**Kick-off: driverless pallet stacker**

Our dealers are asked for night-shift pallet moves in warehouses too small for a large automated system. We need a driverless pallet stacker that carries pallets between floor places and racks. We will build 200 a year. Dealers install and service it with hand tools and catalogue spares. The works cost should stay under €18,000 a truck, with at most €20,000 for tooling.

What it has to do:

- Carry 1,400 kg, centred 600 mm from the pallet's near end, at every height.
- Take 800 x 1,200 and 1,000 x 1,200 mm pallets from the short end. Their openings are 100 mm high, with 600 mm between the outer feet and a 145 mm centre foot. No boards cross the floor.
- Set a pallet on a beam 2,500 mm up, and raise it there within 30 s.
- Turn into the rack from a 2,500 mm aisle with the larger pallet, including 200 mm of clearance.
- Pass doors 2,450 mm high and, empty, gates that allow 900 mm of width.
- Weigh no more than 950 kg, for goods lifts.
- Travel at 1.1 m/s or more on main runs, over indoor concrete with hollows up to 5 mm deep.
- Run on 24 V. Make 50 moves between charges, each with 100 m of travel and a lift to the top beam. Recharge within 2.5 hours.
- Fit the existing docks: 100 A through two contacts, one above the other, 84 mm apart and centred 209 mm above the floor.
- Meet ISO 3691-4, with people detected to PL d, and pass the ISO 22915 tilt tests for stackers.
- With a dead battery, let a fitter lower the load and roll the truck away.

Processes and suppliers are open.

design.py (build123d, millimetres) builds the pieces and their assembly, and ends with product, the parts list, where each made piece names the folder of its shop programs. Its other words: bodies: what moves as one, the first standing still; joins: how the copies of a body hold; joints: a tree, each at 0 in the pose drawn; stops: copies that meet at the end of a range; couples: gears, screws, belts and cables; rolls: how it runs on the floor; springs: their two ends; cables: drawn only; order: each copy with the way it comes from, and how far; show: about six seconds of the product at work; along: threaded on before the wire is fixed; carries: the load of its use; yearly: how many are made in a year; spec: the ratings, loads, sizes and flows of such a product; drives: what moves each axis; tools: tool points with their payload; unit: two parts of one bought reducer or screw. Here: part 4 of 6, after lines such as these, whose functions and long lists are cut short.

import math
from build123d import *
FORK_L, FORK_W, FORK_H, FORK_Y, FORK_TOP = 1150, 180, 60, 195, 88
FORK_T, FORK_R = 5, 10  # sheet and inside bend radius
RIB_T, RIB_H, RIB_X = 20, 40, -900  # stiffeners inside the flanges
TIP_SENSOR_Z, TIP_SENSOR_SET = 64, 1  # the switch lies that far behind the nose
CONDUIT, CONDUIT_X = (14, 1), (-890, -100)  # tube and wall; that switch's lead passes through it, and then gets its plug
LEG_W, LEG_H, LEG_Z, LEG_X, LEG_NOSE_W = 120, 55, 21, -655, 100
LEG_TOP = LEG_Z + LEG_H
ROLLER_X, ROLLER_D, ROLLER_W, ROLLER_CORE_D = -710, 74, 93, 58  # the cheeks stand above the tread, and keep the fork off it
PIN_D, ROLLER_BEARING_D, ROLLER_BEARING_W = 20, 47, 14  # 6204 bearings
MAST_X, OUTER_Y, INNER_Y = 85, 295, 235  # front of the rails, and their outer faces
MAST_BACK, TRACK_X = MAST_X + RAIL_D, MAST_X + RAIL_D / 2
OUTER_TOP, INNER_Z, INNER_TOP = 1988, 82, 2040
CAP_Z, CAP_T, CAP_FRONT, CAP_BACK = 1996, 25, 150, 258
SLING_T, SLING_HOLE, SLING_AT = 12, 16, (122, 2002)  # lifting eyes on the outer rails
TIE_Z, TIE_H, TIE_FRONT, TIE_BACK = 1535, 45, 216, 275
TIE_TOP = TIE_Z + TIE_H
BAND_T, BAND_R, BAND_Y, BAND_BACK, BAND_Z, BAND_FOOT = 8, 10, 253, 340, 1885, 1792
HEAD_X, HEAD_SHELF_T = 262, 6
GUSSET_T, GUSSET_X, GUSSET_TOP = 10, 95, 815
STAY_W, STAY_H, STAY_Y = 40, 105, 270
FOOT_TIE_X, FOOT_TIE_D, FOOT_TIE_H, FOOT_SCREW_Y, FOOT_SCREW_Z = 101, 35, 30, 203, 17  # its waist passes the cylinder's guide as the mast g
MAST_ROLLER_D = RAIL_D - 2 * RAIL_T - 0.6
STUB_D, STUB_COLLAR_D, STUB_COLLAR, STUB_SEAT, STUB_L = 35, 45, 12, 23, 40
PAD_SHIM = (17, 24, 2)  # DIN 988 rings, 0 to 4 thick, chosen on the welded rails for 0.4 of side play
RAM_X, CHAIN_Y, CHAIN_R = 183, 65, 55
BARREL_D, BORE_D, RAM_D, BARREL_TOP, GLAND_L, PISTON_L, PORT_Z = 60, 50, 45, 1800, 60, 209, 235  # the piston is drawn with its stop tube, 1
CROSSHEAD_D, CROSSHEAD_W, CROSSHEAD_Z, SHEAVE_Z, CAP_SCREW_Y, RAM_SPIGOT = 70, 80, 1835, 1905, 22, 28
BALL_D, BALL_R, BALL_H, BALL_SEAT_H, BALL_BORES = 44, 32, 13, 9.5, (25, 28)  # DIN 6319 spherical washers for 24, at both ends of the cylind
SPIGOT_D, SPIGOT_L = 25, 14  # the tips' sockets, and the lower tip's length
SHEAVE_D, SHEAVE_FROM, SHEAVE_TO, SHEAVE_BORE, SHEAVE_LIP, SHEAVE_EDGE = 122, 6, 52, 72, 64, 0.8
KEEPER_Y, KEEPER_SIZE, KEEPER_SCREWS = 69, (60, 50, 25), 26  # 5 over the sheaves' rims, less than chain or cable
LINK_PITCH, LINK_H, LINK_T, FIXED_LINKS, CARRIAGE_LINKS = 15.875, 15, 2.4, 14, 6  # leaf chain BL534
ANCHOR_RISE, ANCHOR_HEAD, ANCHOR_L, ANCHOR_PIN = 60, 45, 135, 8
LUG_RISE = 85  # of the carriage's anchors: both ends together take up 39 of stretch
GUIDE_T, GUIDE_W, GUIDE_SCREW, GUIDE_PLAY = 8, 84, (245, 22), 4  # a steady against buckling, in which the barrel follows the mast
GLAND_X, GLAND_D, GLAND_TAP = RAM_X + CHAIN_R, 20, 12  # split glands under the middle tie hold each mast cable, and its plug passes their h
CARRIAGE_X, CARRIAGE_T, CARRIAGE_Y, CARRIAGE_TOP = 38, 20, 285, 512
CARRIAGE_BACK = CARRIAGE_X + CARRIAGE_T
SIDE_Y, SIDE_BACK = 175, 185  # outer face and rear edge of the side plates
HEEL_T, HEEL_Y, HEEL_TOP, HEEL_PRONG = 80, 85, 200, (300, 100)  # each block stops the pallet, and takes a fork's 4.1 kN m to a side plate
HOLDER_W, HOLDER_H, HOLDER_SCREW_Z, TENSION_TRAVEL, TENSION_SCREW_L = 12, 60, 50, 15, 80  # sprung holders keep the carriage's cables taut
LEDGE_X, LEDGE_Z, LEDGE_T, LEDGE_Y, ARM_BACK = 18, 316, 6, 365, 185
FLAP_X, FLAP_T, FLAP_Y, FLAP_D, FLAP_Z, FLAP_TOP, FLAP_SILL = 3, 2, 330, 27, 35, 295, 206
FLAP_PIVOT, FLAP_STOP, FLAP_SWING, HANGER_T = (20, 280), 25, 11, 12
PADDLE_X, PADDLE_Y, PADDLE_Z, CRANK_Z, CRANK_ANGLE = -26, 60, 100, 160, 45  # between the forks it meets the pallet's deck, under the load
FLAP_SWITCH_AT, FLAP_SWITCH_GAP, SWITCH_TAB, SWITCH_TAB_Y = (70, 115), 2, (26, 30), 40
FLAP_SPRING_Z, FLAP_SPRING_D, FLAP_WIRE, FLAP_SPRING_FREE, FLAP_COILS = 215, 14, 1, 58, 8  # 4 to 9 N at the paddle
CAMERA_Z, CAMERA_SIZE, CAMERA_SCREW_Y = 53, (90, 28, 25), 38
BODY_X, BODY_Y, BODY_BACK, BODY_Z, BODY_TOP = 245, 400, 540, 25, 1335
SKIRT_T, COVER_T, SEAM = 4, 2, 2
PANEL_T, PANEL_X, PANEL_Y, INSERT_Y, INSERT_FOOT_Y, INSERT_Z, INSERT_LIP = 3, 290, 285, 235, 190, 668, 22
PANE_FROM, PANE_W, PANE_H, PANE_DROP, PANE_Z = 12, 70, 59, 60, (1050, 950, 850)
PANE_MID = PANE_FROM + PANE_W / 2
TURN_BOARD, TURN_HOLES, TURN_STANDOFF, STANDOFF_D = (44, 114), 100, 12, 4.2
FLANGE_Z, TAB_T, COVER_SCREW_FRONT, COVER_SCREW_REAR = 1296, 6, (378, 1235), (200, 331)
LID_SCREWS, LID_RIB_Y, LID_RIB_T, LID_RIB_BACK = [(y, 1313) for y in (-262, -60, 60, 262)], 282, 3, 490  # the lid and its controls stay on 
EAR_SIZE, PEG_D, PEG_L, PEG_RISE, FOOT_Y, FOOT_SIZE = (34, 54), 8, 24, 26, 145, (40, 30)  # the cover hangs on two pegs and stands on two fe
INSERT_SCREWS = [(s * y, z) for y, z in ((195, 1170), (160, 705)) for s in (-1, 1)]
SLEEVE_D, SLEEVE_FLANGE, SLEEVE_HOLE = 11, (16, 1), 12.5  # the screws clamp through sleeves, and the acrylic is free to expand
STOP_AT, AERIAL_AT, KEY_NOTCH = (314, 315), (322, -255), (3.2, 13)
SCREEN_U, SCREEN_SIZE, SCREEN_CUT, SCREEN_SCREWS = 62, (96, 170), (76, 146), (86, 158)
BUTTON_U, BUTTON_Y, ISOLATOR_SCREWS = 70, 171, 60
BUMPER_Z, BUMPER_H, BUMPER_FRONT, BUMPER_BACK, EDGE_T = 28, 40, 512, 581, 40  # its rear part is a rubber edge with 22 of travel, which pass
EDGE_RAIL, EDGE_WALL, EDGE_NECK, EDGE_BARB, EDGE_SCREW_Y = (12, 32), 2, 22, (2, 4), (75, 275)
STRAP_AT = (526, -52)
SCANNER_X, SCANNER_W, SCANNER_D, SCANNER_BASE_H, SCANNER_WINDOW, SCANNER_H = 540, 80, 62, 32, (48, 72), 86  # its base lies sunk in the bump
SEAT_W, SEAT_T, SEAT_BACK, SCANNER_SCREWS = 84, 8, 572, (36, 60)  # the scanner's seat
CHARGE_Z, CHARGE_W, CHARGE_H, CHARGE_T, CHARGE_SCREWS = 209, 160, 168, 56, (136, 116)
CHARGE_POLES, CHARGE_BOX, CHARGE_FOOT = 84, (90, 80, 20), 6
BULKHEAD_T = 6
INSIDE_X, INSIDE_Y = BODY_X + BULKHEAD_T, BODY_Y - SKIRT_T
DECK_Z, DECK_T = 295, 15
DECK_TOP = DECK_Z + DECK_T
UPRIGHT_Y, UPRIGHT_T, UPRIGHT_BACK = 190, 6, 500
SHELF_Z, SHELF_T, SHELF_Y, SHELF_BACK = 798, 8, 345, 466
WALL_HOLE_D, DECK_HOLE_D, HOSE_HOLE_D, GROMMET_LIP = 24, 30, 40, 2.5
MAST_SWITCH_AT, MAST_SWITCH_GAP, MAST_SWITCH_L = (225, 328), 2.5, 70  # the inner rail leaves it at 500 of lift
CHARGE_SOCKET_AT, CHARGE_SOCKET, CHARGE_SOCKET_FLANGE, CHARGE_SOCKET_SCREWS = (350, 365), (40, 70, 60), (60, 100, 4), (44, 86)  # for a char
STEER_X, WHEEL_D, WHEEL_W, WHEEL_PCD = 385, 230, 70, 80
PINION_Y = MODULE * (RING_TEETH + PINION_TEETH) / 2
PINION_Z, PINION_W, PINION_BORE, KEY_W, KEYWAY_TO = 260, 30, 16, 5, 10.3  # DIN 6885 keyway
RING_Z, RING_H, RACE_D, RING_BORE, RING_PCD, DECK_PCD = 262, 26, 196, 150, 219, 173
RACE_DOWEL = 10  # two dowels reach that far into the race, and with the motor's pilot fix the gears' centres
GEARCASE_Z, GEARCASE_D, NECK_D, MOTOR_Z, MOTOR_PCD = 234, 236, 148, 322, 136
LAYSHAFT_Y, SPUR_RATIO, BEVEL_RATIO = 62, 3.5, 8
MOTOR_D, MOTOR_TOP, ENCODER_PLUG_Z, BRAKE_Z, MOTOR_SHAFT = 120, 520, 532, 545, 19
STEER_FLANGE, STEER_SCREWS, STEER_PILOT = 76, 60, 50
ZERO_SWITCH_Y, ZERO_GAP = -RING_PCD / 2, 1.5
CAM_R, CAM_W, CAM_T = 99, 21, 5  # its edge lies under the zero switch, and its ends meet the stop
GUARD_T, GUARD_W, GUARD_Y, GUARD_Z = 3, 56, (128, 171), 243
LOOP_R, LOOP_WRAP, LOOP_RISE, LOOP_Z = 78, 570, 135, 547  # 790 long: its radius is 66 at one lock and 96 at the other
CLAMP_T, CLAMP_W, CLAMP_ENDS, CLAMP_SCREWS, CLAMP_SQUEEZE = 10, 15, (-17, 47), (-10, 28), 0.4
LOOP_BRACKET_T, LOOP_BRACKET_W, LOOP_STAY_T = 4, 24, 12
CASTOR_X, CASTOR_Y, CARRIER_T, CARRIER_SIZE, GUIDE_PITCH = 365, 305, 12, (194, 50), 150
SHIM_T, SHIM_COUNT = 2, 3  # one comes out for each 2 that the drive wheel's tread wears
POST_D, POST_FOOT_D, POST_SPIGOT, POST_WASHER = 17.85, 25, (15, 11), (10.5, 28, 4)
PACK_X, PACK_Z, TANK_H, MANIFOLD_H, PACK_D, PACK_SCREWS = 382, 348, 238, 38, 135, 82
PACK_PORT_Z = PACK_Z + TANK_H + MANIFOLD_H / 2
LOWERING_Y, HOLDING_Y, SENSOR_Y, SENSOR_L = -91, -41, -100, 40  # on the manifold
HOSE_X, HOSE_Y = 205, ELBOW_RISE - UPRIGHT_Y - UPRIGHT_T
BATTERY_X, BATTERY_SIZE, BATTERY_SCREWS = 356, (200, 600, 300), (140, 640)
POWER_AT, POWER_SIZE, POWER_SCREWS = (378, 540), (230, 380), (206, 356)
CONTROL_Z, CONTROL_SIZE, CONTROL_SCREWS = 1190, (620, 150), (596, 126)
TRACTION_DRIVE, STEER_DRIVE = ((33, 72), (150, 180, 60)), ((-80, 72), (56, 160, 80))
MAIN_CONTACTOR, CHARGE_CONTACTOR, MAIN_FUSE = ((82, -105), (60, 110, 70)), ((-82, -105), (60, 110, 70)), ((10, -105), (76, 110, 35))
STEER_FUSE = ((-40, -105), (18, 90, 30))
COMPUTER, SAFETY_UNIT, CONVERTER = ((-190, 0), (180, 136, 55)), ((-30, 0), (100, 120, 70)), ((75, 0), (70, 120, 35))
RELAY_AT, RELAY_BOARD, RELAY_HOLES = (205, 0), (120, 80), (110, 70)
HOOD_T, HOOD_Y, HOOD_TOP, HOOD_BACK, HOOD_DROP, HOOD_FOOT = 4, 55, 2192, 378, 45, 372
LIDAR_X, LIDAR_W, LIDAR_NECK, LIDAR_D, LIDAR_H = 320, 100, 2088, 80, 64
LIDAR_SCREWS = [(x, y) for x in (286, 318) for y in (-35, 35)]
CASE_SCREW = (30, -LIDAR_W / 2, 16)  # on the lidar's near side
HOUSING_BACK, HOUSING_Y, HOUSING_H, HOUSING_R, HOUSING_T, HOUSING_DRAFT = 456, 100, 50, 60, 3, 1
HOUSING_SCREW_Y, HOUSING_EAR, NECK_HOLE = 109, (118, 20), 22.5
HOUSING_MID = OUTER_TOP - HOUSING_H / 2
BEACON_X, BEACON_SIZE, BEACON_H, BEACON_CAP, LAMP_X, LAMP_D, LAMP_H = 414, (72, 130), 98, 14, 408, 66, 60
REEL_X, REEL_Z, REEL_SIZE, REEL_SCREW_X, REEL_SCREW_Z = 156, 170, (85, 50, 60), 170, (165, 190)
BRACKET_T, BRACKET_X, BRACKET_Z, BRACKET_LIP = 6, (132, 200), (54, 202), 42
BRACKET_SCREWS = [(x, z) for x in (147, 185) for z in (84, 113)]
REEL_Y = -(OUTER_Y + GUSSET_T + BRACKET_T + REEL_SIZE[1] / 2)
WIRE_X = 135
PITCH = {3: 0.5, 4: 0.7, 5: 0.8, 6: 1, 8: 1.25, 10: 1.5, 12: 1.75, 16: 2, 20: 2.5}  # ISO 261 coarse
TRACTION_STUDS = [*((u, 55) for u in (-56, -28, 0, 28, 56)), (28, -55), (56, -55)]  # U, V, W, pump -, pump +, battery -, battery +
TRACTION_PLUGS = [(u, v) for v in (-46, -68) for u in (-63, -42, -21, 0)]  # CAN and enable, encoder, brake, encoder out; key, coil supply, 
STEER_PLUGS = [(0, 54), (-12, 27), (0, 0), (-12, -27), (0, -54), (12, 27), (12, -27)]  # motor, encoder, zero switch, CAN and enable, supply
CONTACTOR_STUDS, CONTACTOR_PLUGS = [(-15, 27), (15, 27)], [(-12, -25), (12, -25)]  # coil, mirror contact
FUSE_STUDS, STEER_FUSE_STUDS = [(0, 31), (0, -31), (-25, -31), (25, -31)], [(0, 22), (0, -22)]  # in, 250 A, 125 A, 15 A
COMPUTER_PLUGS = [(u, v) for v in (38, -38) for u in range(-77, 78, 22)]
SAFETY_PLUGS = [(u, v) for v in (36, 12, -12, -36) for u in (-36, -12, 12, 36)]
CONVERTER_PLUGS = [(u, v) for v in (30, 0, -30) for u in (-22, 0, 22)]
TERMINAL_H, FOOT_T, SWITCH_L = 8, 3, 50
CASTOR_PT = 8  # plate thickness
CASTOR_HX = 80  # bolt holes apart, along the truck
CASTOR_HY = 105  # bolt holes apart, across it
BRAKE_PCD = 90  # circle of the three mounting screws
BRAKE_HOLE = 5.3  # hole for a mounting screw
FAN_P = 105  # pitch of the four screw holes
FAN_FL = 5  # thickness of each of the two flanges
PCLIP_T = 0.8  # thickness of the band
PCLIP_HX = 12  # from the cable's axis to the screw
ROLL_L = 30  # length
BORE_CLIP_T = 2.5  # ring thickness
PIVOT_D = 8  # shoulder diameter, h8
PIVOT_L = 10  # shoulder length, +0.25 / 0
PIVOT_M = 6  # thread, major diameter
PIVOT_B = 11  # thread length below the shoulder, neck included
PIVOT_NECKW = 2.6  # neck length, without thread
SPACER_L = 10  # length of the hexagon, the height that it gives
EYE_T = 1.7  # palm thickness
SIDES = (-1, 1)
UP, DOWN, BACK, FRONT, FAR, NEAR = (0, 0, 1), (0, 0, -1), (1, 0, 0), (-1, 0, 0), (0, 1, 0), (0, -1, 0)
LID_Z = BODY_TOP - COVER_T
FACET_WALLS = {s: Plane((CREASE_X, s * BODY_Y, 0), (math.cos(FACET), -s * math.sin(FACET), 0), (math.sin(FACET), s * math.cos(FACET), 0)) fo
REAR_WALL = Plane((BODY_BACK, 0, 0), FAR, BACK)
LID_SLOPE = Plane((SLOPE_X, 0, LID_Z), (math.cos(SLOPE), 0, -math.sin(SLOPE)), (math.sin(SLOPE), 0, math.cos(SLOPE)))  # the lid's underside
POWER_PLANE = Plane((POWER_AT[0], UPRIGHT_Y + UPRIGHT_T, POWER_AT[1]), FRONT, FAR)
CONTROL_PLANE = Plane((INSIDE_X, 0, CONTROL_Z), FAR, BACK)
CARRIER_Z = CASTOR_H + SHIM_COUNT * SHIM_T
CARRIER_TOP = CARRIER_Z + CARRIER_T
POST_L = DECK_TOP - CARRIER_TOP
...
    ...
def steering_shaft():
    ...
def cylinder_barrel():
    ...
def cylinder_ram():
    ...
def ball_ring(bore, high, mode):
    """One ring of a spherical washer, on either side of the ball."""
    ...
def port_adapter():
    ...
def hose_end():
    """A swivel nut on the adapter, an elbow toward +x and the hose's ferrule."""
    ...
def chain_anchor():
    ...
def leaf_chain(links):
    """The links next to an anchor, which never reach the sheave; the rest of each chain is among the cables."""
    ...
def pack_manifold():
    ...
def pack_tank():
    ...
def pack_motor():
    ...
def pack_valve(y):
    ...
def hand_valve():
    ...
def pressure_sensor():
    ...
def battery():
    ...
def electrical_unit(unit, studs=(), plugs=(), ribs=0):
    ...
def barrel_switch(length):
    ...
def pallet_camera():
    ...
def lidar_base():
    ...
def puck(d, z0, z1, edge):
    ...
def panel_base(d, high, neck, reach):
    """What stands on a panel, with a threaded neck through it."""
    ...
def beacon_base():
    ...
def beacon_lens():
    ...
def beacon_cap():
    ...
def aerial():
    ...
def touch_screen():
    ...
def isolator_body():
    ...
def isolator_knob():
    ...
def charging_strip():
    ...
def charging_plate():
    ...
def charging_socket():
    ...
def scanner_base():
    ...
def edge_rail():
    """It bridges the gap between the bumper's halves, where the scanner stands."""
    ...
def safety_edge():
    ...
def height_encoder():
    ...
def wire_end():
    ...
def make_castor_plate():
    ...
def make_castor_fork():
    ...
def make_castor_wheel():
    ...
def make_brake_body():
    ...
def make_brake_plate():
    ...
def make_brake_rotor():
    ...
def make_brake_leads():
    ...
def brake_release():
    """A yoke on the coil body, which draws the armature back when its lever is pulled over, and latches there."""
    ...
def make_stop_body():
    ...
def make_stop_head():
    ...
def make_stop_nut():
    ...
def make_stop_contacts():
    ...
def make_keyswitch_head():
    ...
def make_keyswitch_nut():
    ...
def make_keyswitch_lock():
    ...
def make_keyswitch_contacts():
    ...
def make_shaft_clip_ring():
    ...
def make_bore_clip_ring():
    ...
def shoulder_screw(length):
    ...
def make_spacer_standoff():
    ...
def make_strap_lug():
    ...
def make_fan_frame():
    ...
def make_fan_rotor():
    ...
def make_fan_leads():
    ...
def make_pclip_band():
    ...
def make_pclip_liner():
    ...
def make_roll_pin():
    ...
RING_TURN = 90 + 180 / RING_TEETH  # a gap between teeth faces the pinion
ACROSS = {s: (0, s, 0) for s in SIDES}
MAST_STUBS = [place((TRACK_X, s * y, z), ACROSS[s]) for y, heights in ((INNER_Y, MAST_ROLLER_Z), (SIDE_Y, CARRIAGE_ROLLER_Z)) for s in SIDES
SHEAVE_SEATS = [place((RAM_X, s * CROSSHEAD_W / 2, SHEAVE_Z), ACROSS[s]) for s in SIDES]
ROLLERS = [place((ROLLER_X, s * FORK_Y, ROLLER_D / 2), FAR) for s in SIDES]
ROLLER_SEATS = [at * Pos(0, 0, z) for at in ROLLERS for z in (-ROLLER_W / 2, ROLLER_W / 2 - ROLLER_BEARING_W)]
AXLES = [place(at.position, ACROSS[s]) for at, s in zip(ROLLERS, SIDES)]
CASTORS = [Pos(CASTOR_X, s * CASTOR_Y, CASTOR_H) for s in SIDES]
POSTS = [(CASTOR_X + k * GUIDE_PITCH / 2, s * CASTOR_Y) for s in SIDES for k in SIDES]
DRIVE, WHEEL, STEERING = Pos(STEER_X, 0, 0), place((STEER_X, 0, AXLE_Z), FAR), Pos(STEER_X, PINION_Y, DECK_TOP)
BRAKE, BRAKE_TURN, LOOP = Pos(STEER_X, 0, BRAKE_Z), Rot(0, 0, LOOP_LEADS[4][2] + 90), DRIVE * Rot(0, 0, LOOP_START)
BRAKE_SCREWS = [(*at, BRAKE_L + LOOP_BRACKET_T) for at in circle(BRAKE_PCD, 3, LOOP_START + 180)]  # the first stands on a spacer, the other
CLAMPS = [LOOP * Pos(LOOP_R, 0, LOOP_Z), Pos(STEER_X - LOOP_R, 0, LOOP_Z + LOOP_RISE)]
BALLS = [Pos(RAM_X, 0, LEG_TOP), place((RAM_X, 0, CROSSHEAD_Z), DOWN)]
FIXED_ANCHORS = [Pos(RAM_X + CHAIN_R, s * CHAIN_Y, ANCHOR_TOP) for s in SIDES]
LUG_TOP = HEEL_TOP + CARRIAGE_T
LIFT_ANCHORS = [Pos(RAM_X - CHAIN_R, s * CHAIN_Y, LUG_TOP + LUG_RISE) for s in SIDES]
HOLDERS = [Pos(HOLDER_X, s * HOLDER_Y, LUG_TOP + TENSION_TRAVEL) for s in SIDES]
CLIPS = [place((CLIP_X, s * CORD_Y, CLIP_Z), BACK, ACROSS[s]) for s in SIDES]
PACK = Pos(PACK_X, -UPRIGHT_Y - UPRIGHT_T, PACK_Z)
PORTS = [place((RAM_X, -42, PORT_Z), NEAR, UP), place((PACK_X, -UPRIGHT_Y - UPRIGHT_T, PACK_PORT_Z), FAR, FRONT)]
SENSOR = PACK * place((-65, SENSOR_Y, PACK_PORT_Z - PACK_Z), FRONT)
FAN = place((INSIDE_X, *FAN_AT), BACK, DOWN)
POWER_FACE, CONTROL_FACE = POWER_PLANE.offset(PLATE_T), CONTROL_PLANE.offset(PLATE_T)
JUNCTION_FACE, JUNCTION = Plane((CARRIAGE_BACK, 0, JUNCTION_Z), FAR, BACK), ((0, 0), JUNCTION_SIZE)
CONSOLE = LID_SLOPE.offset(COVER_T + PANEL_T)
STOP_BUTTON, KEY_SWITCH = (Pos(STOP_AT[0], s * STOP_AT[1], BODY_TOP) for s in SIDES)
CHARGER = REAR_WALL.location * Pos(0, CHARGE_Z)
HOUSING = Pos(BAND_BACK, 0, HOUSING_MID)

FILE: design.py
BEACON, LAMP = (HOUSING * LAMP_SEATS[s].location for s in (1, -1))
EDGE, SOCKET = Pos(BUMPER_BACK, 0, BUMPER_Z + BUMPER_H / 2), place((BODY_X, *CHARGE_SOCKET_AT), BACK)
SCANNER, LIDAR = Pos(SCANNER_X, 0, BUMPER_Z + SEAT_T), Pos(LIDAR_X, 0, OUTER_TOP + HOOD_T)
SWITCH_FACE = PADDLE_Y - FLAP_T - FLAP_SWITCH_GAP
SWITCHES = [*(place((TIP_SENSOR_SET - FORK_L, s * FORK_Y, TIP_SENSOR_Z), BACK) for s in SIDES), place((FLAP_SWITCH_AT[0], SWITCH_FACE, FLAP_SWITCH_AT[1]), NEAR, UP),
            Pos(STEER_X, ZERO_SWITCH_Y, ZERO_SWITCH_Z), place((MAST_BACK + MAST_SWITCH_GAP, *MAST_SWITCH_AT), BACK)]
SWITCH_NUTS = (*2 * [FORK_T - TIP_SENSOR_SET], SWITCH_FACE - SWITCH_TAB_Y + TAB_T, DECK_TOP - ZERO_SWITCH_Z, INSIDE_X - MAST_BACK - MAST_SWITCH_GAP)  # behind each face
STRAP = Pos(*STRAP_AT, BUMPER_Z + BUMPER_H)
HANGER_Y = FLAP_Y - FLAP_T - 1  # the hangers' outer faces
FLIP = Rot(180, 0, 0)


def on(plane, at, lift=0.0):
    return plane.location * Pos(*at, lift)


def facet_place(side, z, depth, outward):
    wall = FACET_WALLS[side]
    return place(on_facet(side, PANE_MID, z, depth), wall.z_dir * outward, wall.x_dir)


if __name__ == "__main__":
    leg, cheek, outer_rail, gusset, stay, tab = make_leg(), make_roller_cheek(), make_outer_rail(), make_mast_gusset(), make_mast_stay(), make_cover_tab()
    roller_pin, roller_spacer, carrier, post, bush, castor_spring = make_roller_pin(), make_roller_spacer(), make_castor_carrier(), make_castor_post(), make_castor_bush(), make_castor_spring()
    stub, pad, sheave, carriage_side, lug, hanger = make_roller_stub(), make_thrust_pad(), make_sheave(), make_carriage_side(), make_anchor_lug(), make_flap_hanger()
    fork, rib, tip, nose, side_pane, backing, lamp_board = make_fork_channel(), make_fork_rib(), make_fork_tip(), make_fork_nose(), make_side_pane(), make_pane_backing(), make_turn_lamp_board()
    roller_tread, core, roller_washer = tread(ROLLER_D, ROLLER_CORE_D, ROLLER_W), roller_core(), ring(PIN_D + 0.1, 28, 3)
    bearing_inner, bearing_outer = ring(PIN_D, 28.6, ROLLER_BEARING_W), ring(29, ROLLER_BEARING_D, ROLLER_BEARING_W)
    castor_plate, castor_fork, castor_wheel = make_castor_plate(), make_castor_fork(), make_castor_wheel()
    inner_race, mast_roller, outer_race = ring(STUB_D, 48, STUB_SEAT, STUB_COLLAR), ring(48.1, MAST_ROLLER_D, STUB_SEAT, STUB_COLLAR), ring(48.1, SHEAVE_BORE, STUB_SEAT, STUB_COLLAR)
    shaft_clip, bore_clip, pivot_screw, anchor, fitting, switch, strip = make_shaft_clip_ring(), make_bore_clip_ring(), shoulder_screw(PIVOT_L), chain_anchor(), hose_end(), barrel_switch(SWITCH_L), charging_strip()
    fixed_links, lift_links, contactor = leaf_chain(FIXED_LINKS), leaf_chain(CARRIAGE_LINKS), electrical_unit(MAIN_CONTACTOR, CONTACTOR_STUDS, CONTACTOR_PLUGS)
    cap = {size: cap_screw(*size) for size in ((3, 6), (3, 10), (4, 10), (4, 25), (4, 35), (5, 16), (5, 55), (5, 65), (6, 12), (6, 14), (6, 16), (6, 20), (8, 12), (8, 20), (8, 25), (8, 30), (8, 40), (10, 20), (12, 30), (12, 45))}
    dome = {size: button_screw(*size) for size in ((5, 10), (5, 12), (6, 10), (8, 14))}
    castor_bolt, roll_pin, wheel_nut, anchor_nut, jam_nut, fine_nut, neck_nut = hex_bolt(10, 25, 16, 6.4), make_roll_pin(), nut(12, 18, 10.8), nut(16, 24, 14.8), nut(16, 24, 8), nut(12, 18, 6), nut(22, 27, 5)
    post_washer, clinch, standoff, spacer = ring(*POST_WASHER), clinch_nut(), blind_standoff(), make_spacer_standoff()
    bumper_bar, wall_grommet, deck_grommet = make_bumper_bar(), grommet(WALL_HOLE_D, BULKHEAD_T), grommet(DECK_HOLE_D, DECK_T)
    conduit, cam_screw, gland, trim, sleeve = make_fork_conduit(), sunk_screw(8, 45), cable_gland(), edge_trim(), flanged_sleeve()
    lifting_eye, castor_shim, pad_shim, keeper, adapter = make_lifting_eye(), make_castor_shim(), ring(*PAD_SHIM), make_chain_keeper(), port_adapter()
    ball_washer, ball_seat = ball_ring(BALL_BORES[0], BALL_H, Mode.INTERSECT), ball_ring(BALL_BORES[1], BALL_SEAT_H, Mode.SUBTRACT)
    holder, tension_screw, tension_spring, tension_sleeve = make_cable_holder(), shoulder_screw(TENSION_SCREW_L), make_tension_spring(), ring(PIVOT_D + 0.2, 10, TENSION_SPRING_L - TENSION_TRAVEL)
    clip_band, clip_liner, ear, foot, lid_rib, peg = make_pclip_band(), make_pclip_liner(), make_cover_ear(), make_cover_foot(), make_lid_rib(), dowel(PEG_D, PEG_L)
    loop_clamp, scanner_screw = make_loop_clamp(), sunk_screw(5, 16)
    assembly = Compound(children=[
        Pos(MAST_X, 0, LEG_Z) * make_base_beam(),  # Base beam-1
        *[Pos(LEG_X, s * FORK_Y, LEG_Z) * leg for s in SIDES],  # Leg
        *[Pos(ROLLER_X, s * FORK_Y + k * CHEEK_Y, ROLLER_D / 2) * cheek for s in SIDES for k in SIDES],  # Roller cheek
        *[place((TRACK_X, s * OUTER_Y, LEG_TOP), UP, (-s, 0, 0)) * outer_rail for s in SIDES],  # Outer rail
        *[Pos(0, y, 0) * lifting_eye for y in (SLING_T - OUTER_Y, OUTER_Y)],  # Lifting eye
        *[Pos(0, y, 0) * gusset for y in (-OUTER_Y, OUTER_Y + GUSSET_T)],  # Mast gusset
        *[Pos(MAST_BACK, s * STAY_Y, GUSSET_TOP) * stay for s in SIDES],  # Mast stay
        Pos(0, 0, TIE_Z) * make_middle_tie(),  # Middle tie-1
        Pos() * make_head_band(),  # Head band-1
        Pos(0, 0, OUTER_TOP - HEAD_SHELF_T) * make_head_shelf(),  # Head shelf-1
        Pos() * make_near_head_cover(),  # Near head cover-1
        Pos() * make_far_head_cover(),  # Far head cover-1
        Pos(BODY_X, 0, 0) * make_bulkhead(),  # Bulkhead-1
        Pos(INSIDE_X, 0, LOOP_Z + LOOP_RISE) * make_loop_stay(),  # Loop stay-1
        Pos(0, 0, DECK_Z) * make_deck(),  # Deck-1
        Pos(*STEER_STOP, RING_TOP + 1) * make_steering_stop(),  # Steering stop-1
        Pos(STEER_X, 0, GUARD_Z) * make_pinion_guard(),  # Pinion guard-1
        Pos(0, -UPRIGHT_Y, 0) * make_pack_upright(),  # Pack upright-1
        Pos(0, UPRIGHT_Y + UPRIGHT_T, 0) * make_panel_upright(),  # Panel upright-1
        Pos(0, 0, SHELF_Z) * make_battery_shelf(),  # Battery shelf-1
        *[Pos(BODY_BACK - COVER_T - TAB_T, s * COVER_SCREW_REAR[0], DECK_TOP) * tab for s in SIDES],  # Cover tab
        Pos() * make_skirt(),  # Skirt-1
        *[place((0, 0, BUMPER_Z + BUMPER_H / 2), way) * bumper_bar for way in (DOWN, UP)],  # Bumper bar
        Pos(0, 0, BUMPER_Z) * make_scanner_seat(),  # Scanner seat-1
        *[place((BODY_X, *at), BACK) * wall_grommet for at in WALL_HOLES],  # Bulkhead grommet
        place((BODY_X, HOSE_Y, PACK_PORT_Z), BACK) * grommet(HOSE_HOLE_D, BULKHEAD_T),  # Hose grommet-1
        *[Pos(*at, DECK_Z) * deck_grommet for at in DECK_HOLES],  # Deck grommet
        place((BAND_BACK - BAND_T, 0, HOUSING_MID), BACK) * grommet(DECK_HOLE_D, BAND_T),  # Band grommet-1
        *[Pos(0, y, 0) * trim for y in (-UPRIGHT_Y, UPRIGHT_Y + UPRIGHT_T)],  # Edge trim
        *[place((GLAND_X, y, TIE_Z), DOWN) * gland for y in MAST_CABLE_Y],  # Cable gland
        *[at * roller_tread for at in ROLLERS],  # Load roller tread
        *[at * core for at in ROLLERS],  # Load roller core
        *[at * bearing_inner for at in ROLLER_SEATS],  # Roller bearing inner
        *[at * bearing_outer for at in ROLLER_SEATS],  # Roller bearing outer
        *[at * Pos(0, 0, ROLLER_BEARING_W - ROLLER_W / 2) * roller_spacer for at in ROLLERS],  # Roller spacer
        *[at * Pos(0, 0, z) * roller_washer for at in ROLLERS for z in (-ROLLER_W / 2 - 3, ROLLER_W / 2)],  # Roller washer
        *[at * roller_pin for at in AXLES],  # Roller pin
        *[Pos(ROLLER_X, s * (FORK_Y + CHEEK_Y), (ROLLER_D + ROLL_L) / 2) * roll_pin for s in SIDES],  # Spring pin
        *[Pos(*at, DECK_Z) * bush for at in POSTS],  # Castor bush
        *[Pos(CASTOR_X, s * CASTOR_Y, CARRIER_Z) * carrier for s in SIDES],  # Castor carrier
        *[at * Pos(0, 0, k * SHIM_T) * castor_shim for at in CASTORS for k in range(SHIM_COUNT)],  # Castor shim
        *[Pos(*at, CARRIER_TOP) * post for at in POSTS],  # Castor post
        *[Pos(*at, CARRIER_TOP) * castor_spring for at in POSTS],  # Castor spring
        *[place((*at, CARRIER_Z), DOWN) * post_washer for at in POSTS],  # Post washer
        *[place((*at, CARRIER_Z - POST_WASHER[2]), DOWN) * cap[10, 20] for at in POSTS],  # Post screw
        *[Pos(*at, CARRIER_TOP + POST_L) * post_washer for at in POSTS],  # Rebound washer
        *[Pos(*at, CARRIER_TOP + POST_L + POST_WASHER[2]) * cap[10, 20] for at in POSTS],  # Rebound screw
        *[at * castor_plate for at in CASTORS],  # Castor plate
        *[at * castor_fork for at in CASTORS],  # Castor fork
        *[at * castor_wheel for at in CASTORS],  # Castor wheel
        *[at * Pos(*uv, -CASTOR_PT) * FLIP * castor_bolt for at in CASTORS for uv in grid((CASTOR_HX, CASTOR_HY))],  # Castor bolt
        DRIVE * gearbox_housing(),  # Gearbox housing-1
        WHEEL * gearbox_output(),  # Gearbox output-1
        DRIVE * Pos(0, LAYSHAFT_Y, 0) * gearbox_layshaft(),  # Gearbox layshaft-1
        DRIVE * gearbox_input(),  # Gearbox input-1
        WHEEL * wheel_centre(),  # Drive wheel centre-1
        WHEEL * tread(WHEEL_D, 196, WHEEL_W),  # Drive wheel tread-1
        *[WHEEL * Pos(*at) * FLIP * wheel_nut for at in circle(WHEEL_PCD, 5)],  # Wheel nut
        DRIVE * Rot(0, 0, RING_TURN) * slewing_gear(),  # Slewing gear-1
        DRIVE * slewing_race(),  # Slewing race-1
        *[DRIVE * Pos(*at, DECK_Z - RACE_DOWEL) * peg for at in circle(DECK_PCD, 2)],  # Race dowel
        *[DRIVE * Pos(*at, RING_TOP - 9) * cap[8, 30] for at in RING_SCREWS[3:]],  # Ring screw
        DRIVE * Pos(0, 0, RING_TOP) * make_steering_cam(),  # Steering cam-1
        *[DRIVE * Pos(*at, RING_TOP + CAM_T) * cam_screw for at in RING_SCREWS[:3]],  # Cam screw
        *[DRIVE * Pos(*at, DECK_TOP) * cap[8, 30] for at in circle(DECK_PCD, 8, 22.5)],  # Deck screw
        DRIVE * traction_stator(),  # Traction stator-1
        DRIVE * traction_rotor(),  # Traction rotor-1
        DRIVE * traction_encoder(),  # Traction encoder-1
        *[DRIVE * Pos(*at, MOTOR_Z + 10) * cap[6, 20] for at in circle(MOTOR_PCD, 4, 45)],  # Motor screw
        BRAKE * BRAKE_TURN * make_brake_body(),  # Brake body-1

        BRAKE * BRAKE_TURN * make_brake_plate(),  # Brake armature-1
        BRAKE * make_brake_rotor(),  # Brake disc-1
        BRAKE * BRAKE_TURN * make_brake_leads(),  # Brake leads-1
        LOOP * Pos(0, 0, BRAKE_Z) * brake_release(),  # Brake release-1
        LOOP * make_loop_bracket(),  # Loop bracket-1
        BRAKE * Pos(BRAKE_SCREWS[0]) * FLIP * ring(BRAKE_HOLE, 10, LOOP_BRACKET_T),  # Brake spacer-1
        *[BRAKE * Pos(at) * cap[5, 65] for at in BRAKE_SCREWS],  # Brake screw
        *[at * Rot(0, 0, turn) * loop_clamp for at in CLAMPS for turn in (180, 0)],  # Loop clamp
        *[at * place((CLAMP_T, 0, z), BACK) * cap[4, 25] for at in CLAMPS for z in CLAMP_SCREWS],  # Loop clamp screw
        STEERING * steering_motor(),  # Steering motor-1
        STEERING * steering_shaft(),  # Steering shaft-1
        *[STEERING * Pos(*at, 8) * cap[6, 20] for at in grid((STEER_SCREWS, STEER_SCREWS))],  # Steering screw
        Pos(STEER_X, PINION_Y, PINION_Z) * make_steering_pinion(),  # Steering pinion-1
        Pos(STEER_X, PINION_Y, PINION_Z - 2) * ring(6.4, 24, 2),  # Pinion washer-1
        place((STEER_X, PINION_Y, PINION_Z - 2), DOWN) * cap[6, 16],  # Pinion screw-1
        Pos(RAM_X, 0, 0) * cylinder_barrel(),  # Cylinder barrel-1
        Pos(RAM_X, 0, 0) * cylinder_ram(),  # Cylinder ram-1
        *[at * ball_seat for at in BALLS],  # Spherical seat
        *[at * ball_washer for at in BALLS],  # Spherical washer
        place((RAM_X, 0, LEG_Z), DOWN) * sunk_screw(8, 60),  # Cylinder screw-1
        Pos(RAM_X, 0, TIE_TOP) * make_cylinder_guide(),  # Cylinder guide-1
        *[Pos(GUIDE_SCREW[0], s * GUIDE_SCREW[1], TIE_TOP + GUIDE_T) * cap[8, 20] for s in SIDES],  # Guide screw
        Pos(TRACK_X, -INNER_Y, INNER_Z) * make_near_inner_rail(),  # Near inner rail-1
        place((TRACK_X, INNER_Y, INNER_Z), UP, FRONT) * make_far_inner_rail(),  # Far inner rail-1
        Pos(0, 0, CAP_Z) * make_mast_cap(),  # Mast cap-1
        *[Pos(RAM_X, s * KEEPER_Y, CAP_Z - KEEPER_SIZE[2]) * keeper for s in SIDES],  # Chain keeper
        *[Pos(*at, CAP_Z + CAP_T) * cap[8, 40] for at in KEEPER_HOLES],  # Keeper screw
        Pos(0, 0, INNER_Z) * make_foot_tie(),  # Foot tie-1
        *[place((MAST_BACK, s * FOOT_SCREW_Y, INNER_Z + FOOT_SCREW_Z), BACK) * cap[12, 30] for s in SIDES],  # Foot tie screw
        *[at * stub for at in MAST_STUBS],  # Roller stub
        *[at * Pos(0, 0, STUB_L) * pad_shim for at in MAST_STUBS],  # Pad shim
        *[at * Pos(0, 0, STUB_L + PAD_SHIM[2]) * pad for at in MAST_STUBS],  # Thrust pad
        *[at * inner_race for at in MAST_STUBS],  # Mast roller race
        *[at * mast_roller for at in MAST_STUBS],  # Mast roller
        *[at * Pos(0, 0, SEAT_END + 0.05) * shaft_clip for at in MAST_STUBS + SHEAVE_SEATS],  # Shaft circlip
        Pos(RAM_X, 0, CROSSHEAD_Z) * make_crosshead(),  # Crosshead-1
        place((RAM_X, 0, SHEAVE_Z), FAR) * make_sheave_axle(),  # Sheave axle-1
        *[Pos(RAM_X, s * CAP_SCREW_Y, CAP_Z + CAP_T) * cap[12, 45] for s in SIDES],  # Cap screw
        place((RAM_X + CROSSHEAD_D / 2, 0, CROSSHEAD_Z + RAM_SPIGOT / 2), BACK) * cap[8, 25],  # Ram screw-1
        *[at * sheave for at in SHEAVE_SEATS],  # Sheave
        *[at * inner_race for at in SHEAVE_SEATS],  # Sheave bearing inner
        *[at * outer_race for at in SHEAVE_SEATS],  # Sheave bearing outer
        *[at * Pos(0, 0, STUB_COLLAR - BORE_CLIP_T - 0.05) * bore_clip for at in SHEAVE_SEATS],  # Bore circlip
        *[at * anchor for at in FIXED_ANCHORS + LIFT_ANCHORS],  # Chain anchor
        *[at * fixed_links for at in FIXED_ANCHORS],  # Chain fixed end
        *[at * lift_links for at in LIFT_ANCHORS],  # Chain carriage end
        *[at * Pos(0, 0, -rise) * jam_nut for group, rise in ((FIXED_ANCHORS, ANCHOR_RISE), (LIFT_ANCHORS, LUG_RISE)) for at in group],  # Anchor lock nut
        *[at * Pos(0, 0, -drop) * FLIP * anchor_nut for group, drop in ((FIXED_ANCHORS, ANCHOR_RISE + TIE_H), (LIFT_ANCHORS, LUG_RISE + CARRIAGE_T)) for at in group],  # Anchor nut
        Pos(CARRIAGE_X, 0, 0) * make_carriage_plate(),  # Carriage plate-1
        Pos() * make_near_heel_block(),  # Near heel block-1
        Pos() * make_far_heel_block(),  # Far heel block-1
        Pos(CARRIAGE_BACK, SWITCH_TAB_Y, FLAP_SWITCH_AT[1]) * make_switch_tab(),  # Switch tab-1
        *[Pos(0, y, 0) * carriage_side for y in (CARRIAGE_T - SIDE_Y, SIDE_Y)],  # Carriage side
        *[at * lug for at in (place((0, 0, LUG_TOP), DOWN), Pos(0, 0, HEEL_TOP))],  # Anchor lug
        *[at * holder for at in HOLDERS],  # Cable holder
        *[at * FLIP * tension_screw for at in HOLDERS],  # Tensioner screw
        *[at * Pos(0, 0, -TENSION_SCREW_L) * tension_sleeve for at in HOLDERS],  # Tensioner sleeve
        *[at * Pos(0, 0, -TENSION_SCREW_L) * tension_spring for at in HOLDERS],  # Tensioner spring
        *[at * clip_band for at in CLIPS],  # P-clip band
        *[at * clip_liner for at in CLIPS],  # P-clip liner
        *[at * Pos(PCLIP_HX, 0, 2 * PCLIP_T + 0.2) * dome[5, 10] for at in CLIPS],  # Clip screw
        *[Pos(0, s * FORK_Y, FORK_TOP) * fork for s in SIDES],  # Fork channel
        *[Pos(0, s * FORK_Y + k * (FORK_W / 2 - FORK_T - RIB_T / 2), FORK_TOP - FORK_H) * rib for s in SIDES for k in SIDES],  # Fork rib
        *[Pos(CONDUIT_X[0], s * CONDUIT_Y, CONDUIT_Z) * conduit for s in SIDES],  # Fork conduit
        *[Pos(-FORK_L, s * FORK_Y, FORK_TOP - FORK_T) * tip for s in SIDES],  # Fork tip
        *[Pos(-FORK_L, s * FORK_Y, FORK_TOP - FORK_T) * nose for s in SIDES],  # Fork nose
        Pos(0, 0, LEDGE_Z) * make_carriage_ledge(),  # Carriage ledge-1
        *[Pos(0, s * (HANGER_Y - HANGER_T / 2), 0) * hanger for s in SIDES],  # Flap hanger
        Pos() * make_load_flap(),  # Load flap-1
        *[place((FLAP_PIVOT[0], s * HANGER_Y, FLAP_PIVOT[1] - drop), ACROSS[s]) * pivot_screw for drop in (0, FLAP_STOP) for s in SIDES],  # Flap screw
        place((FLAP_X + FLAP_T, 0, FLAP_SPRING_Z), BACK) * make_flap_spring(),  # Flap spring-1
        place((CARRIAGE_X, 0, FLAP_SPRING_Z), FRONT) * cap[6, 12],  # Spring seat screw-1
        place((FLAP_X + FLAP_T, 0, FLAP_SPRING_Z), BACK) * clinch,  # Spring seat nut-1
        *[at * switch for at in SWITCHES[:2]],  # Fork tip switch
        SWITCHES[2] * switch,  # Flap switch-1
        SWITCHES[3] * switch,  # Steering zero switch-1
        SWITCHES[4] * barrel_switch(MAST_SWITCH_L),  # Mast switch-1
        *[at * Pos(0, 0, z) * fine_nut for at, z in zip(SWITCHES, SWITCH_NUTS)],  # Switch nut
        place((CARRIAGE_BACK, 0, CAMERA_Z), FRONT) * pallet_camera(),  # Pallet camera-1
        *[place((CAMERA_SCREW_X, s * CAMERA_SCREW_Y, TONGUE_Z - CAMERA_SIZE[1]), DOWN) * cap[4, 35] for s in SIDES],  # Camera screw
        JUNCTION_FACE.location * electrical_unit(JUNCTION),  # Junction box-1
        *[on(JUNCTION_FACE, at, FOOT_T) * cap[4, 10] for at in unit_holes(JUNCTION)],  # Junction screw
        Pos(0, -OUTER_Y - GUSSET_T, 0) * make_encoder_bracket(),  # Encoder bracket-1
        *[place((x, -OUTER_Y - GUSSET_T - BRACKET_T, z), NEAR) * dome[8, 14] for x, z in BRACKET_SCREWS],  # Bracket screw
        Pos(REEL_X, REEL_Y, REEL_Z) * height_encoder(),  # Height encoder-1
        *[place((REEL_SCREW_X, REEL_Y - REEL_SIZE[1] / 2, z), NEAR) * cap[5, 55] for z in REEL_SCREW_Z],  # Encoder screw
        place((WIRE_X, REEL_Y, LEDGE_Z), DOWN) * wire_end(),  # Wire end-1
        PACK * pack_manifold(),  # Pack manifold-1
        PACK * pack_tank(),  # Pack tank-1
        PACK * pack_motor(),  # Pack motor-1
        PACK * pack_valve(LOWERING_Y),  # Lowering valve-1
        PACK * pack_valve(HOLDING_Y),  # Holding valve-1
        PACK * hand_valve(),  # Manual lowering valve-1
        SENSOR * pressure_sensor(),  # Pressure sensor-1
        *[place((PACK_X + s * PACK_SCREWS / 2, -UPRIGHT_Y, PACK_PORT_Z), FAR) * cap[10, 20] for s in SIDES],  # Pack screw
        *[at * adapter for at in PORTS],  # Port adapter
        *[at * fitting for at in PORTS],  # Hose end
        FAN * make_fan_frame(),  # Fan frame-1
        FAN * make_fan_rotor(),  # Fan rotor-1
        FAN * make_fan_leads(),  # Fan leads-1
        *[FAN * Pos(*at, FAN_FL) * cap[4, 10] for at in grid((FAN_P, FAN_P))],  # Fan screw
        Pos(BATTERY_X, 0, SHELF_Z + SHELF_T) * battery(),  # Battery-1
        *[Pos(*at, SHELF_Z + SHELF_T + 4) * cap[8, 12] for at in grid(BATTERY_SCREWS, (BATTERY_X, 0))],  # Battery screw
        POWER_PLANE.location * make_power_panel(),  # Power panel-1
        on(POWER_FACE, TRACTION_DRIVE[0]) * electrical_unit(TRACTION_DRIVE, TRACTION_STUDS, TRACTION_PLUGS, 8),  # Traction controller-1
        on(POWER_FACE, STEER_DRIVE[0]) * electrical_unit(STEER_DRIVE, plugs=STEER_PLUGS),  # Steering drive-1
        *[on(POWER_FACE, unit[0]) * contactor for unit in (MAIN_CONTACTOR, CHARGE_CONTACTOR)],  # Contactor
        on(POWER_FACE, MAIN_FUSE[0]) * electrical_unit(MAIN_FUSE, FUSE_STUDS),  # Main fuse-1
        on(POWER_FACE, STEER_FUSE[0]) * electrical_unit(STEER_FUSE, STEER_FUSE_STUDS),  # Steering fuse-1
        *[on(POWER_FACE, at, FOOT_T) * cap[4, 10] for unit in POWER_UNITS for at in unit_holes(unit)],  # Power unit screw
        *[on(POWER_PLANE, at, -UPRIGHT_T) * FLIP * cap[6, 14] for at in grid(POWER_SCREWS)],  # Power panel screw
        CONTROL_PLANE.location * make_control_panel(),  # Control panel-1
        on(CONTROL_FACE, COMPUTER[0]) * electrical_unit(COMPUTER, plugs=COMPUTER_PLUGS, ribs=5),  # Computer-1
        on(CONTROL_FACE, SAFETY_UNIT[0]) * electrical_unit(SAFETY_UNIT, plugs=SAFETY_PLUGS),  # Safety controller-1
        on(CONTROL_FACE, CONVERTER[0]) * electrical_unit(CONVERTER, plugs=CONVERTER_PLUGS, ribs=3),  # Converter-1
        *[on(CONTROL_FACE, at, FOOT_T) * cap[4, 10] for unit in CONTROL_UNITS for at in unit_holes(unit)],  # Control unit screw
        *[on(CONTROL_FACE, at) * spacer for at in grid(RELAY_HOLES, RELAY_AT)],  # Board spacer
        on(CONTROL_FACE, RELAY_AT, SPACER_L) * make_relay_board(),  # Relay board-1
        *[on(CONTROL_FACE, at, SPACER_L + 1.6) * cap[3, 6] for at in grid(RELAY_HOLES, RELAY_AT)],  # Relay board screw
        *[on(CONTROL_FACE, at) * cap[6, 14] for at in grid(CONTROL_SCREWS)],  # Control panel screw
        CHARGER * charging_plate(),  # Charging plate-1
        CHARGER * Pos(0, CHARGE_POLES / 2) * strip,  # Charging plus strip-1
        CHARGER * Pos(0, -CHARGE_POLES / 2) * strip,  # Charging minus strip-1
        *[CHARGER * Pos(*at, CHARGE_FOOT) * cap[4, 10] for at in grid(CHARGE_SCREWS)],  # Charging plate screw
        SOCKET * charging_socket(),  # Charging socket-1
        *[SOCKET * Pos(*at, -CHARGE_SOCKET_FLANGE[2]) * FLIP * cap[4, 10] for at in grid(CHARGE_SOCKET_SCREWS)],  # Charging socket screw
        SCANNER * scanner_base(),  # Scanner base-1
        SCANNER * puck(SCANNER_D, *SCANNER_WINDOW, 0.5),  # Scanner window-1
        SCANNER * puck(SCANNER_D, SCANNER_WINDOW[1], SCANNER_H, 10),  # Scanner cap-1
        *[SCANNER * Pos(*at, -SEAT_T) * FLIP * scanner_screw for at in grid(SCANNER_SCREWS)],  # Scanner screw
        EDGE * edge_rail(),  # Edge rail-1
        EDGE * safety_edge(),  # Safety edge-1
        *[EDGE * place((EDGE_WALL, s * y, 0), BACK) * dome[5, 12] for s in SIDES for y in EDGE_SCREW_Y],  # Edge screw
        STRAP * make_strap_lug(),  # Strap terminal-1
        STRAP * Pos(0, 0, EYE_T) * dome[5, 10],  # Strap screw-1
        Pos(0, 0, OUTER_TOP) * make_lidar_hood(),  # Lidar hood-1
        LIDAR * lidar_base(),  # Lidar base-1
        Pos(LIDAR_X, 0, LIDAR_NECK) * puck(LIDAR_D, 0, LIDAR_H, 0.5),  # Lidar window-1
        Pos(LIDAR_X, 0, LIDAR_NECK) * puck(LIDAR_D, LIDAR_H, LIDAR_H + 14, 5),  # Lidar cap-1
        *[place((*at, OUTER_TOP - HEAD_SHELF_T), DOWN) * cap[5, 16] for at in LIDAR_SCREWS],  # Lidar screw
        LIDAR * place(CASE_SCREW, NEAR) * dome[5, 10],  # Lidar case screw-1
        HOUSING * make_lamp_housing(),  # Lamp housing-1
        *[place((BAND_BACK + HOUSING_T, s * HOUSING_SCREW_Y, HOUSING_MID), BACK) * dome[5, 10] for s in SIDES],  # Housing screw
        BEACON * beacon_base(),  # Beacon base-1
        BEACON * beacon_lens(),  # Beacon lens-1
        BEACON * beacon_cap(),  # Beacon cap-1
        LAMP * panel_base(LAMP_D, 12, 22, 14),  # Lamp base-1
        LAMP * puck(LAMP_D, 12, LAMP_H, 22),  # Lamp lens-1
        *[at * Pos(0, 0, -HOUSING_T) * FLIP * neck_nut for at in (BEACON, LAMP)],  # Lamp nut
        Pos() * make_cover(),  # Cover-1
        *[place((INSIDE_X + TAB_T / 2, s * COVER_SCREW_FRONT[0], COVER_SCREW_FRONT[1]), UP, (s, 0, 0)) * ear for s in SIDES],  # Cover ear
        *[Pos(BODY_BACK - COVER_T - TAB_T, s * FOOT_Y, DECK_TOP) * foot for s in SIDES],  # Cover foot
        *[place((BODY_X, s * COVER_SCREW_FRONT[0], COVER_SCREW_FRONT[1] + PEG_RISE), BACK) * peg for s in SIDES],  # Cover peg
        Pos() * make_cover_lid(),  # Cover lid-1
        *[Pos(0, s * LID_RIB_Y, 0) * lid_rib for s in SIDES],  # Lid rib
        Pos() * make_top_panel(),  # Top panel-1
        Pos() * make_rear_insert(),  # Rear insert-1
        *[on(REAR_WALL, at, -COVER_T) * FLIP * clinch for at in INSERT_SCREWS],  # Insert nut
        *[on(REAR_WALL, at) * sleeve for at in INSERT_SCREWS],  # Insert sleeve
        *[on(REAR_WALL, at, PANEL_T + SLEEVE_FLANGE[1]) * dome[6, 10] for at in INSERT_SCREWS],  # Insert screw
        *[facet_place(s, PANE_Z[1], COVER_T, -1) * backing for s in SIDES],  # Pane backing
        *[facet_place(s, z, COVER_T / 2, -s) * side_pane for s in SIDES for z in PANE_Z[::2]],  # Dark pane
        *[facet_place(s, PANE_Z[1], COVER_T / 2, -s) * side_pane for s in SIDES],  # Opal pane
        *[facet_place(s, PANE_Z[1] + k * TURN_HOLES / 2, 0, -1) * standoff for s in SIDES for k in SIDES],  # Lamp standoff
        *[facet_place(s, PANE_Z[1], TURN_STANDOFF + 1.6, 1) * lamp_board for s in SIDES],  # Turn lamp board
        *[facet_place(s, PANE_Z[1] + k * TURN_HOLES / 2, TURN_STANDOFF + 1.6, -1) * cap[3, 6] for s in SIDES for k in SIDES],  # Lamp board screw
        *[place((INSIDE_X + COVER_T, *at), BACK) * clinch for at in LID_SCREWS],  # Cover nut
        *[place((BODY_X, *at), FRONT) * cap[6, 14] for at in LID_SCREWS],  # Lid screw
        *[place((BODY_X, s * COVER_SCREW_FRONT[0], COVER_SCREW_FRONT[1]), FRONT) * cap[6, 14] for s in SIDES],  # Front cover screw
        *[place((BODY_BACK, s * COVER_SCREW_REAR[0], COVER_SCREW_REAR[1]), BACK) * dome[6, 10] for s in SIDES],  # Rear cover screw
        STOP_BUTTON * make_stop_body(),  # Stop button body-1
        STOP_BUTTON * make_stop_head(),  # Stop button head-1
        STOP_BUTTON * make_stop_nut(),  # Stop button nut-1
        STOP_BUTTON * make_stop_contacts(),  # Stop button contacts-1
        KEY_SWITCH * make_keyswitch_head(),  # Key switch head-1
        KEY_SWITCH * make_keyswitch_lock(),  # Key switch lock-1
        KEY_SWITCH * make_keyswitch_nut(),  # Key switch nut-1
        KEY_SWITCH * make_keyswitch_contacts(),  # Key switch contacts-1
        Pos(*AERIAL_AT, BODY_TOP + PANEL_T) * aerial(),  # Aerial-1
        place((*AERIAL_AT, LID_Z), DOWN) * fine_nut,  # Aerial nut-1
        on(CONSOLE, (SCREEN_U, 0)) * touch_screen(),  # Touch screen-1
        *[on(LID_SLOPE, at) * FLIP * cap[3, 10] for at in grid(SCREEN_SCREWS, (SCREEN_U, 0))],  # Screen screw
        on(CONSOLE, (BUTTON_U, BUTTON_Y)) * isolator_body(),  # Isolator body-1
        on(CONSOLE, (BUTTON_U, BUTTON_Y)) * isolator_knob(),  # Isolator knob-1
        *[on(CONSOLE, (BUTTON_U, BUTTON_Y + s * ISOLATOR_SCREWS / 2)) * dome[5, 12] for s in SIDES],  # Isolator screw
        on(CONSOLE, (BUTTON_U, -BUTTON_Y)) * panel_base(29, 10, 22, 32),  # Reset button-1
        on(LID_SLOPE, (BUTTON_U, -BUTTON_Y)) * FLIP * neck_nut,  # Reset button nut-1
    ])


# ---- The product
BLACK, WHITE, ZINC = "#25272a paint", "#ecebe6 paint", "zinc steel"
S235, S355, DC01 = "mild steel S235", "structural steel S355", "steel DC01"


def made(material, finish, *names):
    return {name: {"folder": name.lower().replace(" ", "_"), "material": material, "finish": finish} for name in names}


def bought(what, grams, finish, material="steel", threads=None):
    return {"bought": what, "grams": grams, "finish": finish, "material": material, **({"threads": threads} if threads else {})}


def standard(what, *names, finish=None):
    return {name: {"bought": what, **({"finish": finish} if finish else {})} for name in names}


def thread(d, start, way, length, male=False, pitch=None):
    return {"male": male, "d": d, "pitch": pitch or PITCH[d], "from": list(start), "to": list(Vector(start) + Vector(way) * length)}


def each(name, *numbers):
    """Copies by name: each("Leg", 2) is both, each("Leg", 2, 2) the second."""
    first, last = numbers if len(numbers) == 2 else (1, numbers[0])
    return [f"{name}-{k}" for k in range(first, last + 1)]


def one(*names):
    return [f"{name}-1" for name in names]


def put(copies, way=None, travel=60, **more):
    copies = [copies] if isinstance(copies, str) else copies
    return {"put": copies, **({"from": list(way), "travel": travel} if way is not None else {}), **more}


def group(name, *steps):
    return {"group": name, "steps": list(steps)}


def hinge(name, parent, body, at, axis, **more):
    return {"name": name, "type": "hinge", "on": parent, "moves": body, "at": list(at), "axis": list(axis), **more}


ROLLER = "polyurethane load roller 74 x 93, steel core for two 6204 bearings, 900 kg"

CASTOR = "heavy swivel castor, welded fork, top plate 140 x 110, 100 x 70 polyurethane on cast iron, 800 kg"
GEARBOX = "right-angle wheel gearbox 28:1, spur and bevel stage, oil-filled, 400 N m"
DRIVE_WHEEL = "polyurethane drive wheel 230 x 70, five holes on 80, 1120 kg"
SLEWING = "slewing bearing 150 x 250 x 33, inner ring with a dowel hole and a dowel slot, outer ring with 123 teeth of module 2, greased, lip seals"
TRACTION = "traction motor 24 V 1570 W, 5 N m at 3000 rpm, with two-channel sine-cosine safety encoder"
SPRING_BRAKE = "spring-applied brake 8 N m, 24 V, bore 19, 103 x 49.8, flange, with release switch and latching hand release"
SERVO = "servo motor 24 V 400 W with two-channel absolute encoder and 35:1 planetary gearbox, keyed 16 mm shaft"
CYLINDER = "single-acting hydraulic lift cylinder 50/45 x 1281, 200 bar, with 169 stop tube and hose-burst valve"
MAST_ROLLER = "mast roller bearing 35 x 86.4 x 23, hardened tyre, sealed"
SHEAVE_BEARING = "double-row ball bearing 4207-2RS, 35 x 72 x 23"
CHAIN = "leaf chain BL534, 49 kN, with M16 anchor bolts"
POWER_PACK = "hydraulic power pack 24 V 3000 W, 2.5 ml gear pump, 5 l tank, check, relief, proportional lowering, holding and manual lowering valves"
BALL_WASHER = "spherical washer and seat DIN 6319 for 24, hardened, greased"
AXIAL_FAN, P_CLIP = "axial fan 120 x 120 x 38, 24 V 7 W, 185 m3/h", "P-clip 7 mm, band 12 wide, rubber-lined steel, M5"
CHARGE_PLATE = "charging contact plate 24 V 100 A, two poles, 56 deep"
LOW_SCANNER, NAV_LIDAR = "safety laser scanner 24 V 4 W, IEC 61496 type 3, PL d, 270 degrees, 3 m protective field, switched field sets, two OSSD outputs", "navigation lidar 24 V 10 W, 360 degrees"
BEACON_LAMP, SIGNAL_LAMP = "LED beacon with buzzer 24 V 3 W, M22 neck", "LED signal lamp 24 V 2 W, green, M22 neck"
STOP, KEY = "emergency stop button 22 mm, 40 mm head, twist release, 2 NC", "panel key switch 22 mm, 2 positions, maintained, 1 NO"
ISOLATOR = "battery isolator switch 24 V 250 A, mushroom knob"
INDUCTIVE = "inductive switch M12 x 1, 24 V, flush, 4 mm range"
NECK = [thread(22, (0, 0, 0), DOWN, 14, True, 1.5)]
SWITCH_BARREL = [thread(12, (0, 0, 0), UP, SWITCH_L - 8, True, 1)]
SHOULDER_THREAD = [thread(PIVOT_M, (0, 0, -PIVOT_NECKW), DOWN, PIVOT_B - PIVOT_NECKW, True)]

pieces = {  # screws in metal are set with medium threadlocker, which is left out
    **made(S355, BLACK, "Base beam", "Leg", "Roller cheek", "Outer rail", "Middle tie", "Near inner rail", "Far inner rail", "Mast cap", "Foot tie", "Crosshead",
           "Carriage plate", "Near heel block", "Far heel block", "Carriage side", "Anchor lug", "Carriage ledge", "Fork channel", "Fork rib", "Steering stop", "Lifting eye"),
    **made(S235, BLACK, "Mast gusset", "Mast stay", "Head band", "Head shelf", "Bulkhead", "Deck", "Pack upright", "Panel upright", "Battery shelf", "Cover tab", "Skirt", "Bumper bar", "Scanner seat",
           "Cylinder guide", "Fork tip", "Fork nose", "Fork conduit", "Flap hanger", "Load flap", "Encoder bracket", "Lidar hood", "Castor carrier", "Pinion guard", "Switch tab", "Chain keeper",
           "Near head cover", "Far head cover", "Loop stay", "Loop bracket"),
    **made("acetal (POM)", "black plastic", "Loop clamp"),
    **made(S235, ZINC, "Cable holder"),
    **made("galvanised steel DX51D", ZINC, "Castor shim"),
    **made(S355, ZINC, "Steering cam"),
    **made(S355, "steel", "Roller stub"),
    **made(S235, "steel", "Roller spacer"),
    **made("alloy steel 42CrMo4", "blackened steel", "Roller pin", "Castor post"),
    **made("steel C45", "blackened steel", "Sheave", "Sheave axle"),
    **made("case-hardening steel 16MnCr5", "steel", "Steering pinion"),
    **made("phosphor bronze", "bronze", "Castor bush", "Thrust pad"),
    **made("spring steel", "blackened steel", "Castor spring", "Flap spring", "Tensioner spring"),
    **made(DC01, WHITE, "Cover", "Cover lid", "Lid rib"),
    **made(S235, WHITE, "Cover ear", "Cover foot"),
    **made("ABS", "#1b1d1e plastic", "Top panel"),
    **made("acrylic", "#10161f plastic", "Rear insert"),
    **made("acrylic", "clear", "Pane backing"),
    "Dark pane": {"folder": "side_pane", "material": "acrylic", "finish": "#3a3d40 plastic"},
    "Opal pane": {"folder": "side_pane", "material": "acrylic", "finish": "#b9bcbc plastic"},
    **made("ABS", "white plastic", "Lamp housing"),
    **made("aluminium 5052-H32", "aluminium", "Power panel", "Control panel"),
    **made("FR4", "green", "Relay board", "Turn lamp board"),
    "Bulkhead grommet": bought("rubber grommet for a 24 mm hole, bore 19, 6 mm wall", 3, "black rubber", "rubber"),
    "Hose grommet": bought("slit rubber grommet for a 40 mm hole, bore 35, 6 mm wall", 6, "black rubber", "rubber"),
    "Deck grommet": bought("rubber grommet for a 30 mm hole, bore 25, 15 mm wall", 6, "black rubber", "rubber"),
    "Band grommet": bought("rubber grommet for a 30 mm hole, bore 25, 8 mm wall", 4, "black rubber", "rubber"),
    "Edge trim": bought("rubber edge trim for 6 mm plate, cut to 420 mm", 10, "black rubber", "rubber"),
    "Cable gland": bought("split cable gland M20 x 1.5 for leads with their plugs on, clamps 5 to 7", 11, "black plastic", "PA6", [thread(GLAND_D, (0, 0, 0), DOWN, 9, True, 1.5)]),
    "Load roller tread": bought(ROLLER, 190, "#d9b23c plastic", "polyurethane"),
    "Load roller core": bought(ROLLER, 870, "steel"),
    **standard("BEARING 6204", "Roller bearing inner", "Roller bearing outer"),
    "Roller washer": bought("spacer washer 20 x 28 x 3", 7, "steel"),
    **{name: bought("thick hardened washer DIN 6340 M10, 28 x 4", 16.6, "blackened steel") for name in ("Rebound washer", "Post washer")},
    "Spring pin": bought("slotted spring pin ISO 8752 4 x 30, heavy duty, 11.24 kN", 1.77, "oiled spring steel", "spring steel"),
    "Pad shim": bought("shim rings DIN 988 17 x 24, pack of 2 mm", 3.5, "steel"),
    "Spherical washer": bought(BALL_WASHER, 43, "blackened steel"),
    "Spherical seat": bought(BALL_WASHER, 56, "blackened steel"),
    "Tensioner screw": bought("shoulder screw 8 x 80, M6, ISO 7379, 12.9", 39, "blackened steel", "alloy steel 12.9", SHOULDER_THREAD),
    "Tensioner sleeve": bought("spacer sleeve 8.2 x 10 x 30", 6, ZINC),
    "P-clip band": bought(P_CLIP, 4.7, ZINC, ZINC),
    "P-clip liner": {**bought(P_CLIP, 0.8, "black rubber", "rubber"), "flexible": True},
    "Insert sleeve": bought("flanged spacer sleeve 6.6 x 11 x 3, flange 16 x 1", 2.7, "blackened steel"),
    "Pinion washer": bought("shaft end washer 6.4 x 24 x 2", 7, ZINC),
    "Castor plate": bought(CASTOR, 1240, ZINC, ZINC),
    "Castor fork": bought(CASTOR, 1350, ZINC, ZINC),
    "Castor wheel": bought(CASTOR, 1500, "#d9b23c plastic", "polyurethane on cast iron"),
    "Gearbox housing": bought(GEARBOX, 15500, "dark grey paint", "cast iron", [*(thread(8, (*at, RING_Z), DOWN, 17) for at in RING_SCREWS), *(thread(6, (*at, MOTOR_Z), DOWN, 14) for at in circle(MOTOR_PCD, 4, 45))]),
    "Gearbox output": bought(GEARBOX, 3700, "steel", threads=[thread(12, (*at, 2), DOWN, 18, True) for at in circle(WHEEL_PCD, 5)]),
    "Gearbox layshaft": bought(GEARBOX, 1100, "steel"),
    "Gearbox input": bought(GEARBOX, 510, "steel"),
    "Drive wheel centre": bought(DRIVE_WHEEL, 5900, "dark grey paint", "cast iron"),
    "Drive wheel tread": bought(DRIVE_WHEEL, 950, "#d9b23c plastic", "polyurethane"),
    "Slewing gear": bought(SLEWING, 3200, "steel"),
    "Slewing race": bought(SLEWING, 2900, "steel", threads=[thread(8, (*at, DECK_Z), DOWN, 19) for at in circle(DECK_PCD, 8, 22.5)]),
    "Traction stator": bought(TRACTION, 8200, "black paint"),
    "Traction rotor": bought(TRACTION, 4400, "steel"),
    "Traction encoder": bought(TRACTION, 520, "aluminium", "aluminium", [thread(5, (*at, BRAKE_Z), DOWN, 16) for at in circle(BRAKE_PCD, 3, 90)]),
    "Brake body": bought(SPRING_BRAKE, 1439, ZINC, S235),
    "Brake armature": bought(SPRING_BRAKE, 348, "nitrided grey steel", S235),
    "Brake disc": bought(SPRING_BRAKE, 144, "black linings", "steel hub, aluminium disc with linings"),
    "Brake leads": bought(SPRING_BRAKE, 0.31, "red silicone", "copper wire in silicone"),
    "Brake release": bought(SPRING_BRAKE, 110, "red paint", S235),
    "Brake spacer": bought("spacer sleeve 5.3 x 10 x 4", 1.8, ZINC),
    "Steering motor": bought(SERVO, 2700, "black paint", "aluminium"),
    "Steering shaft": bought(SERVO, 170, "steel", threads=[thread(6, (0, 0, PINION_Z + 0.5 - DECK_TOP), UP, 18)]),
    "Cylinder barrel": bought(CYLINDER, 14500, BLACK, threads=[thread(16.7, (0, -42, PORT_Z), FAR, 14, pitch=1.337), thread(8, (0, 0, LEG_TOP - SPIGOT_L), UP, 24)]),
    "Cylinder ram": bought(CYLINDER, 20500, "chrome", "steel, hard chromed"),
    "Mast roller race": bought(MAST_ROLLER, 150, "steel"),
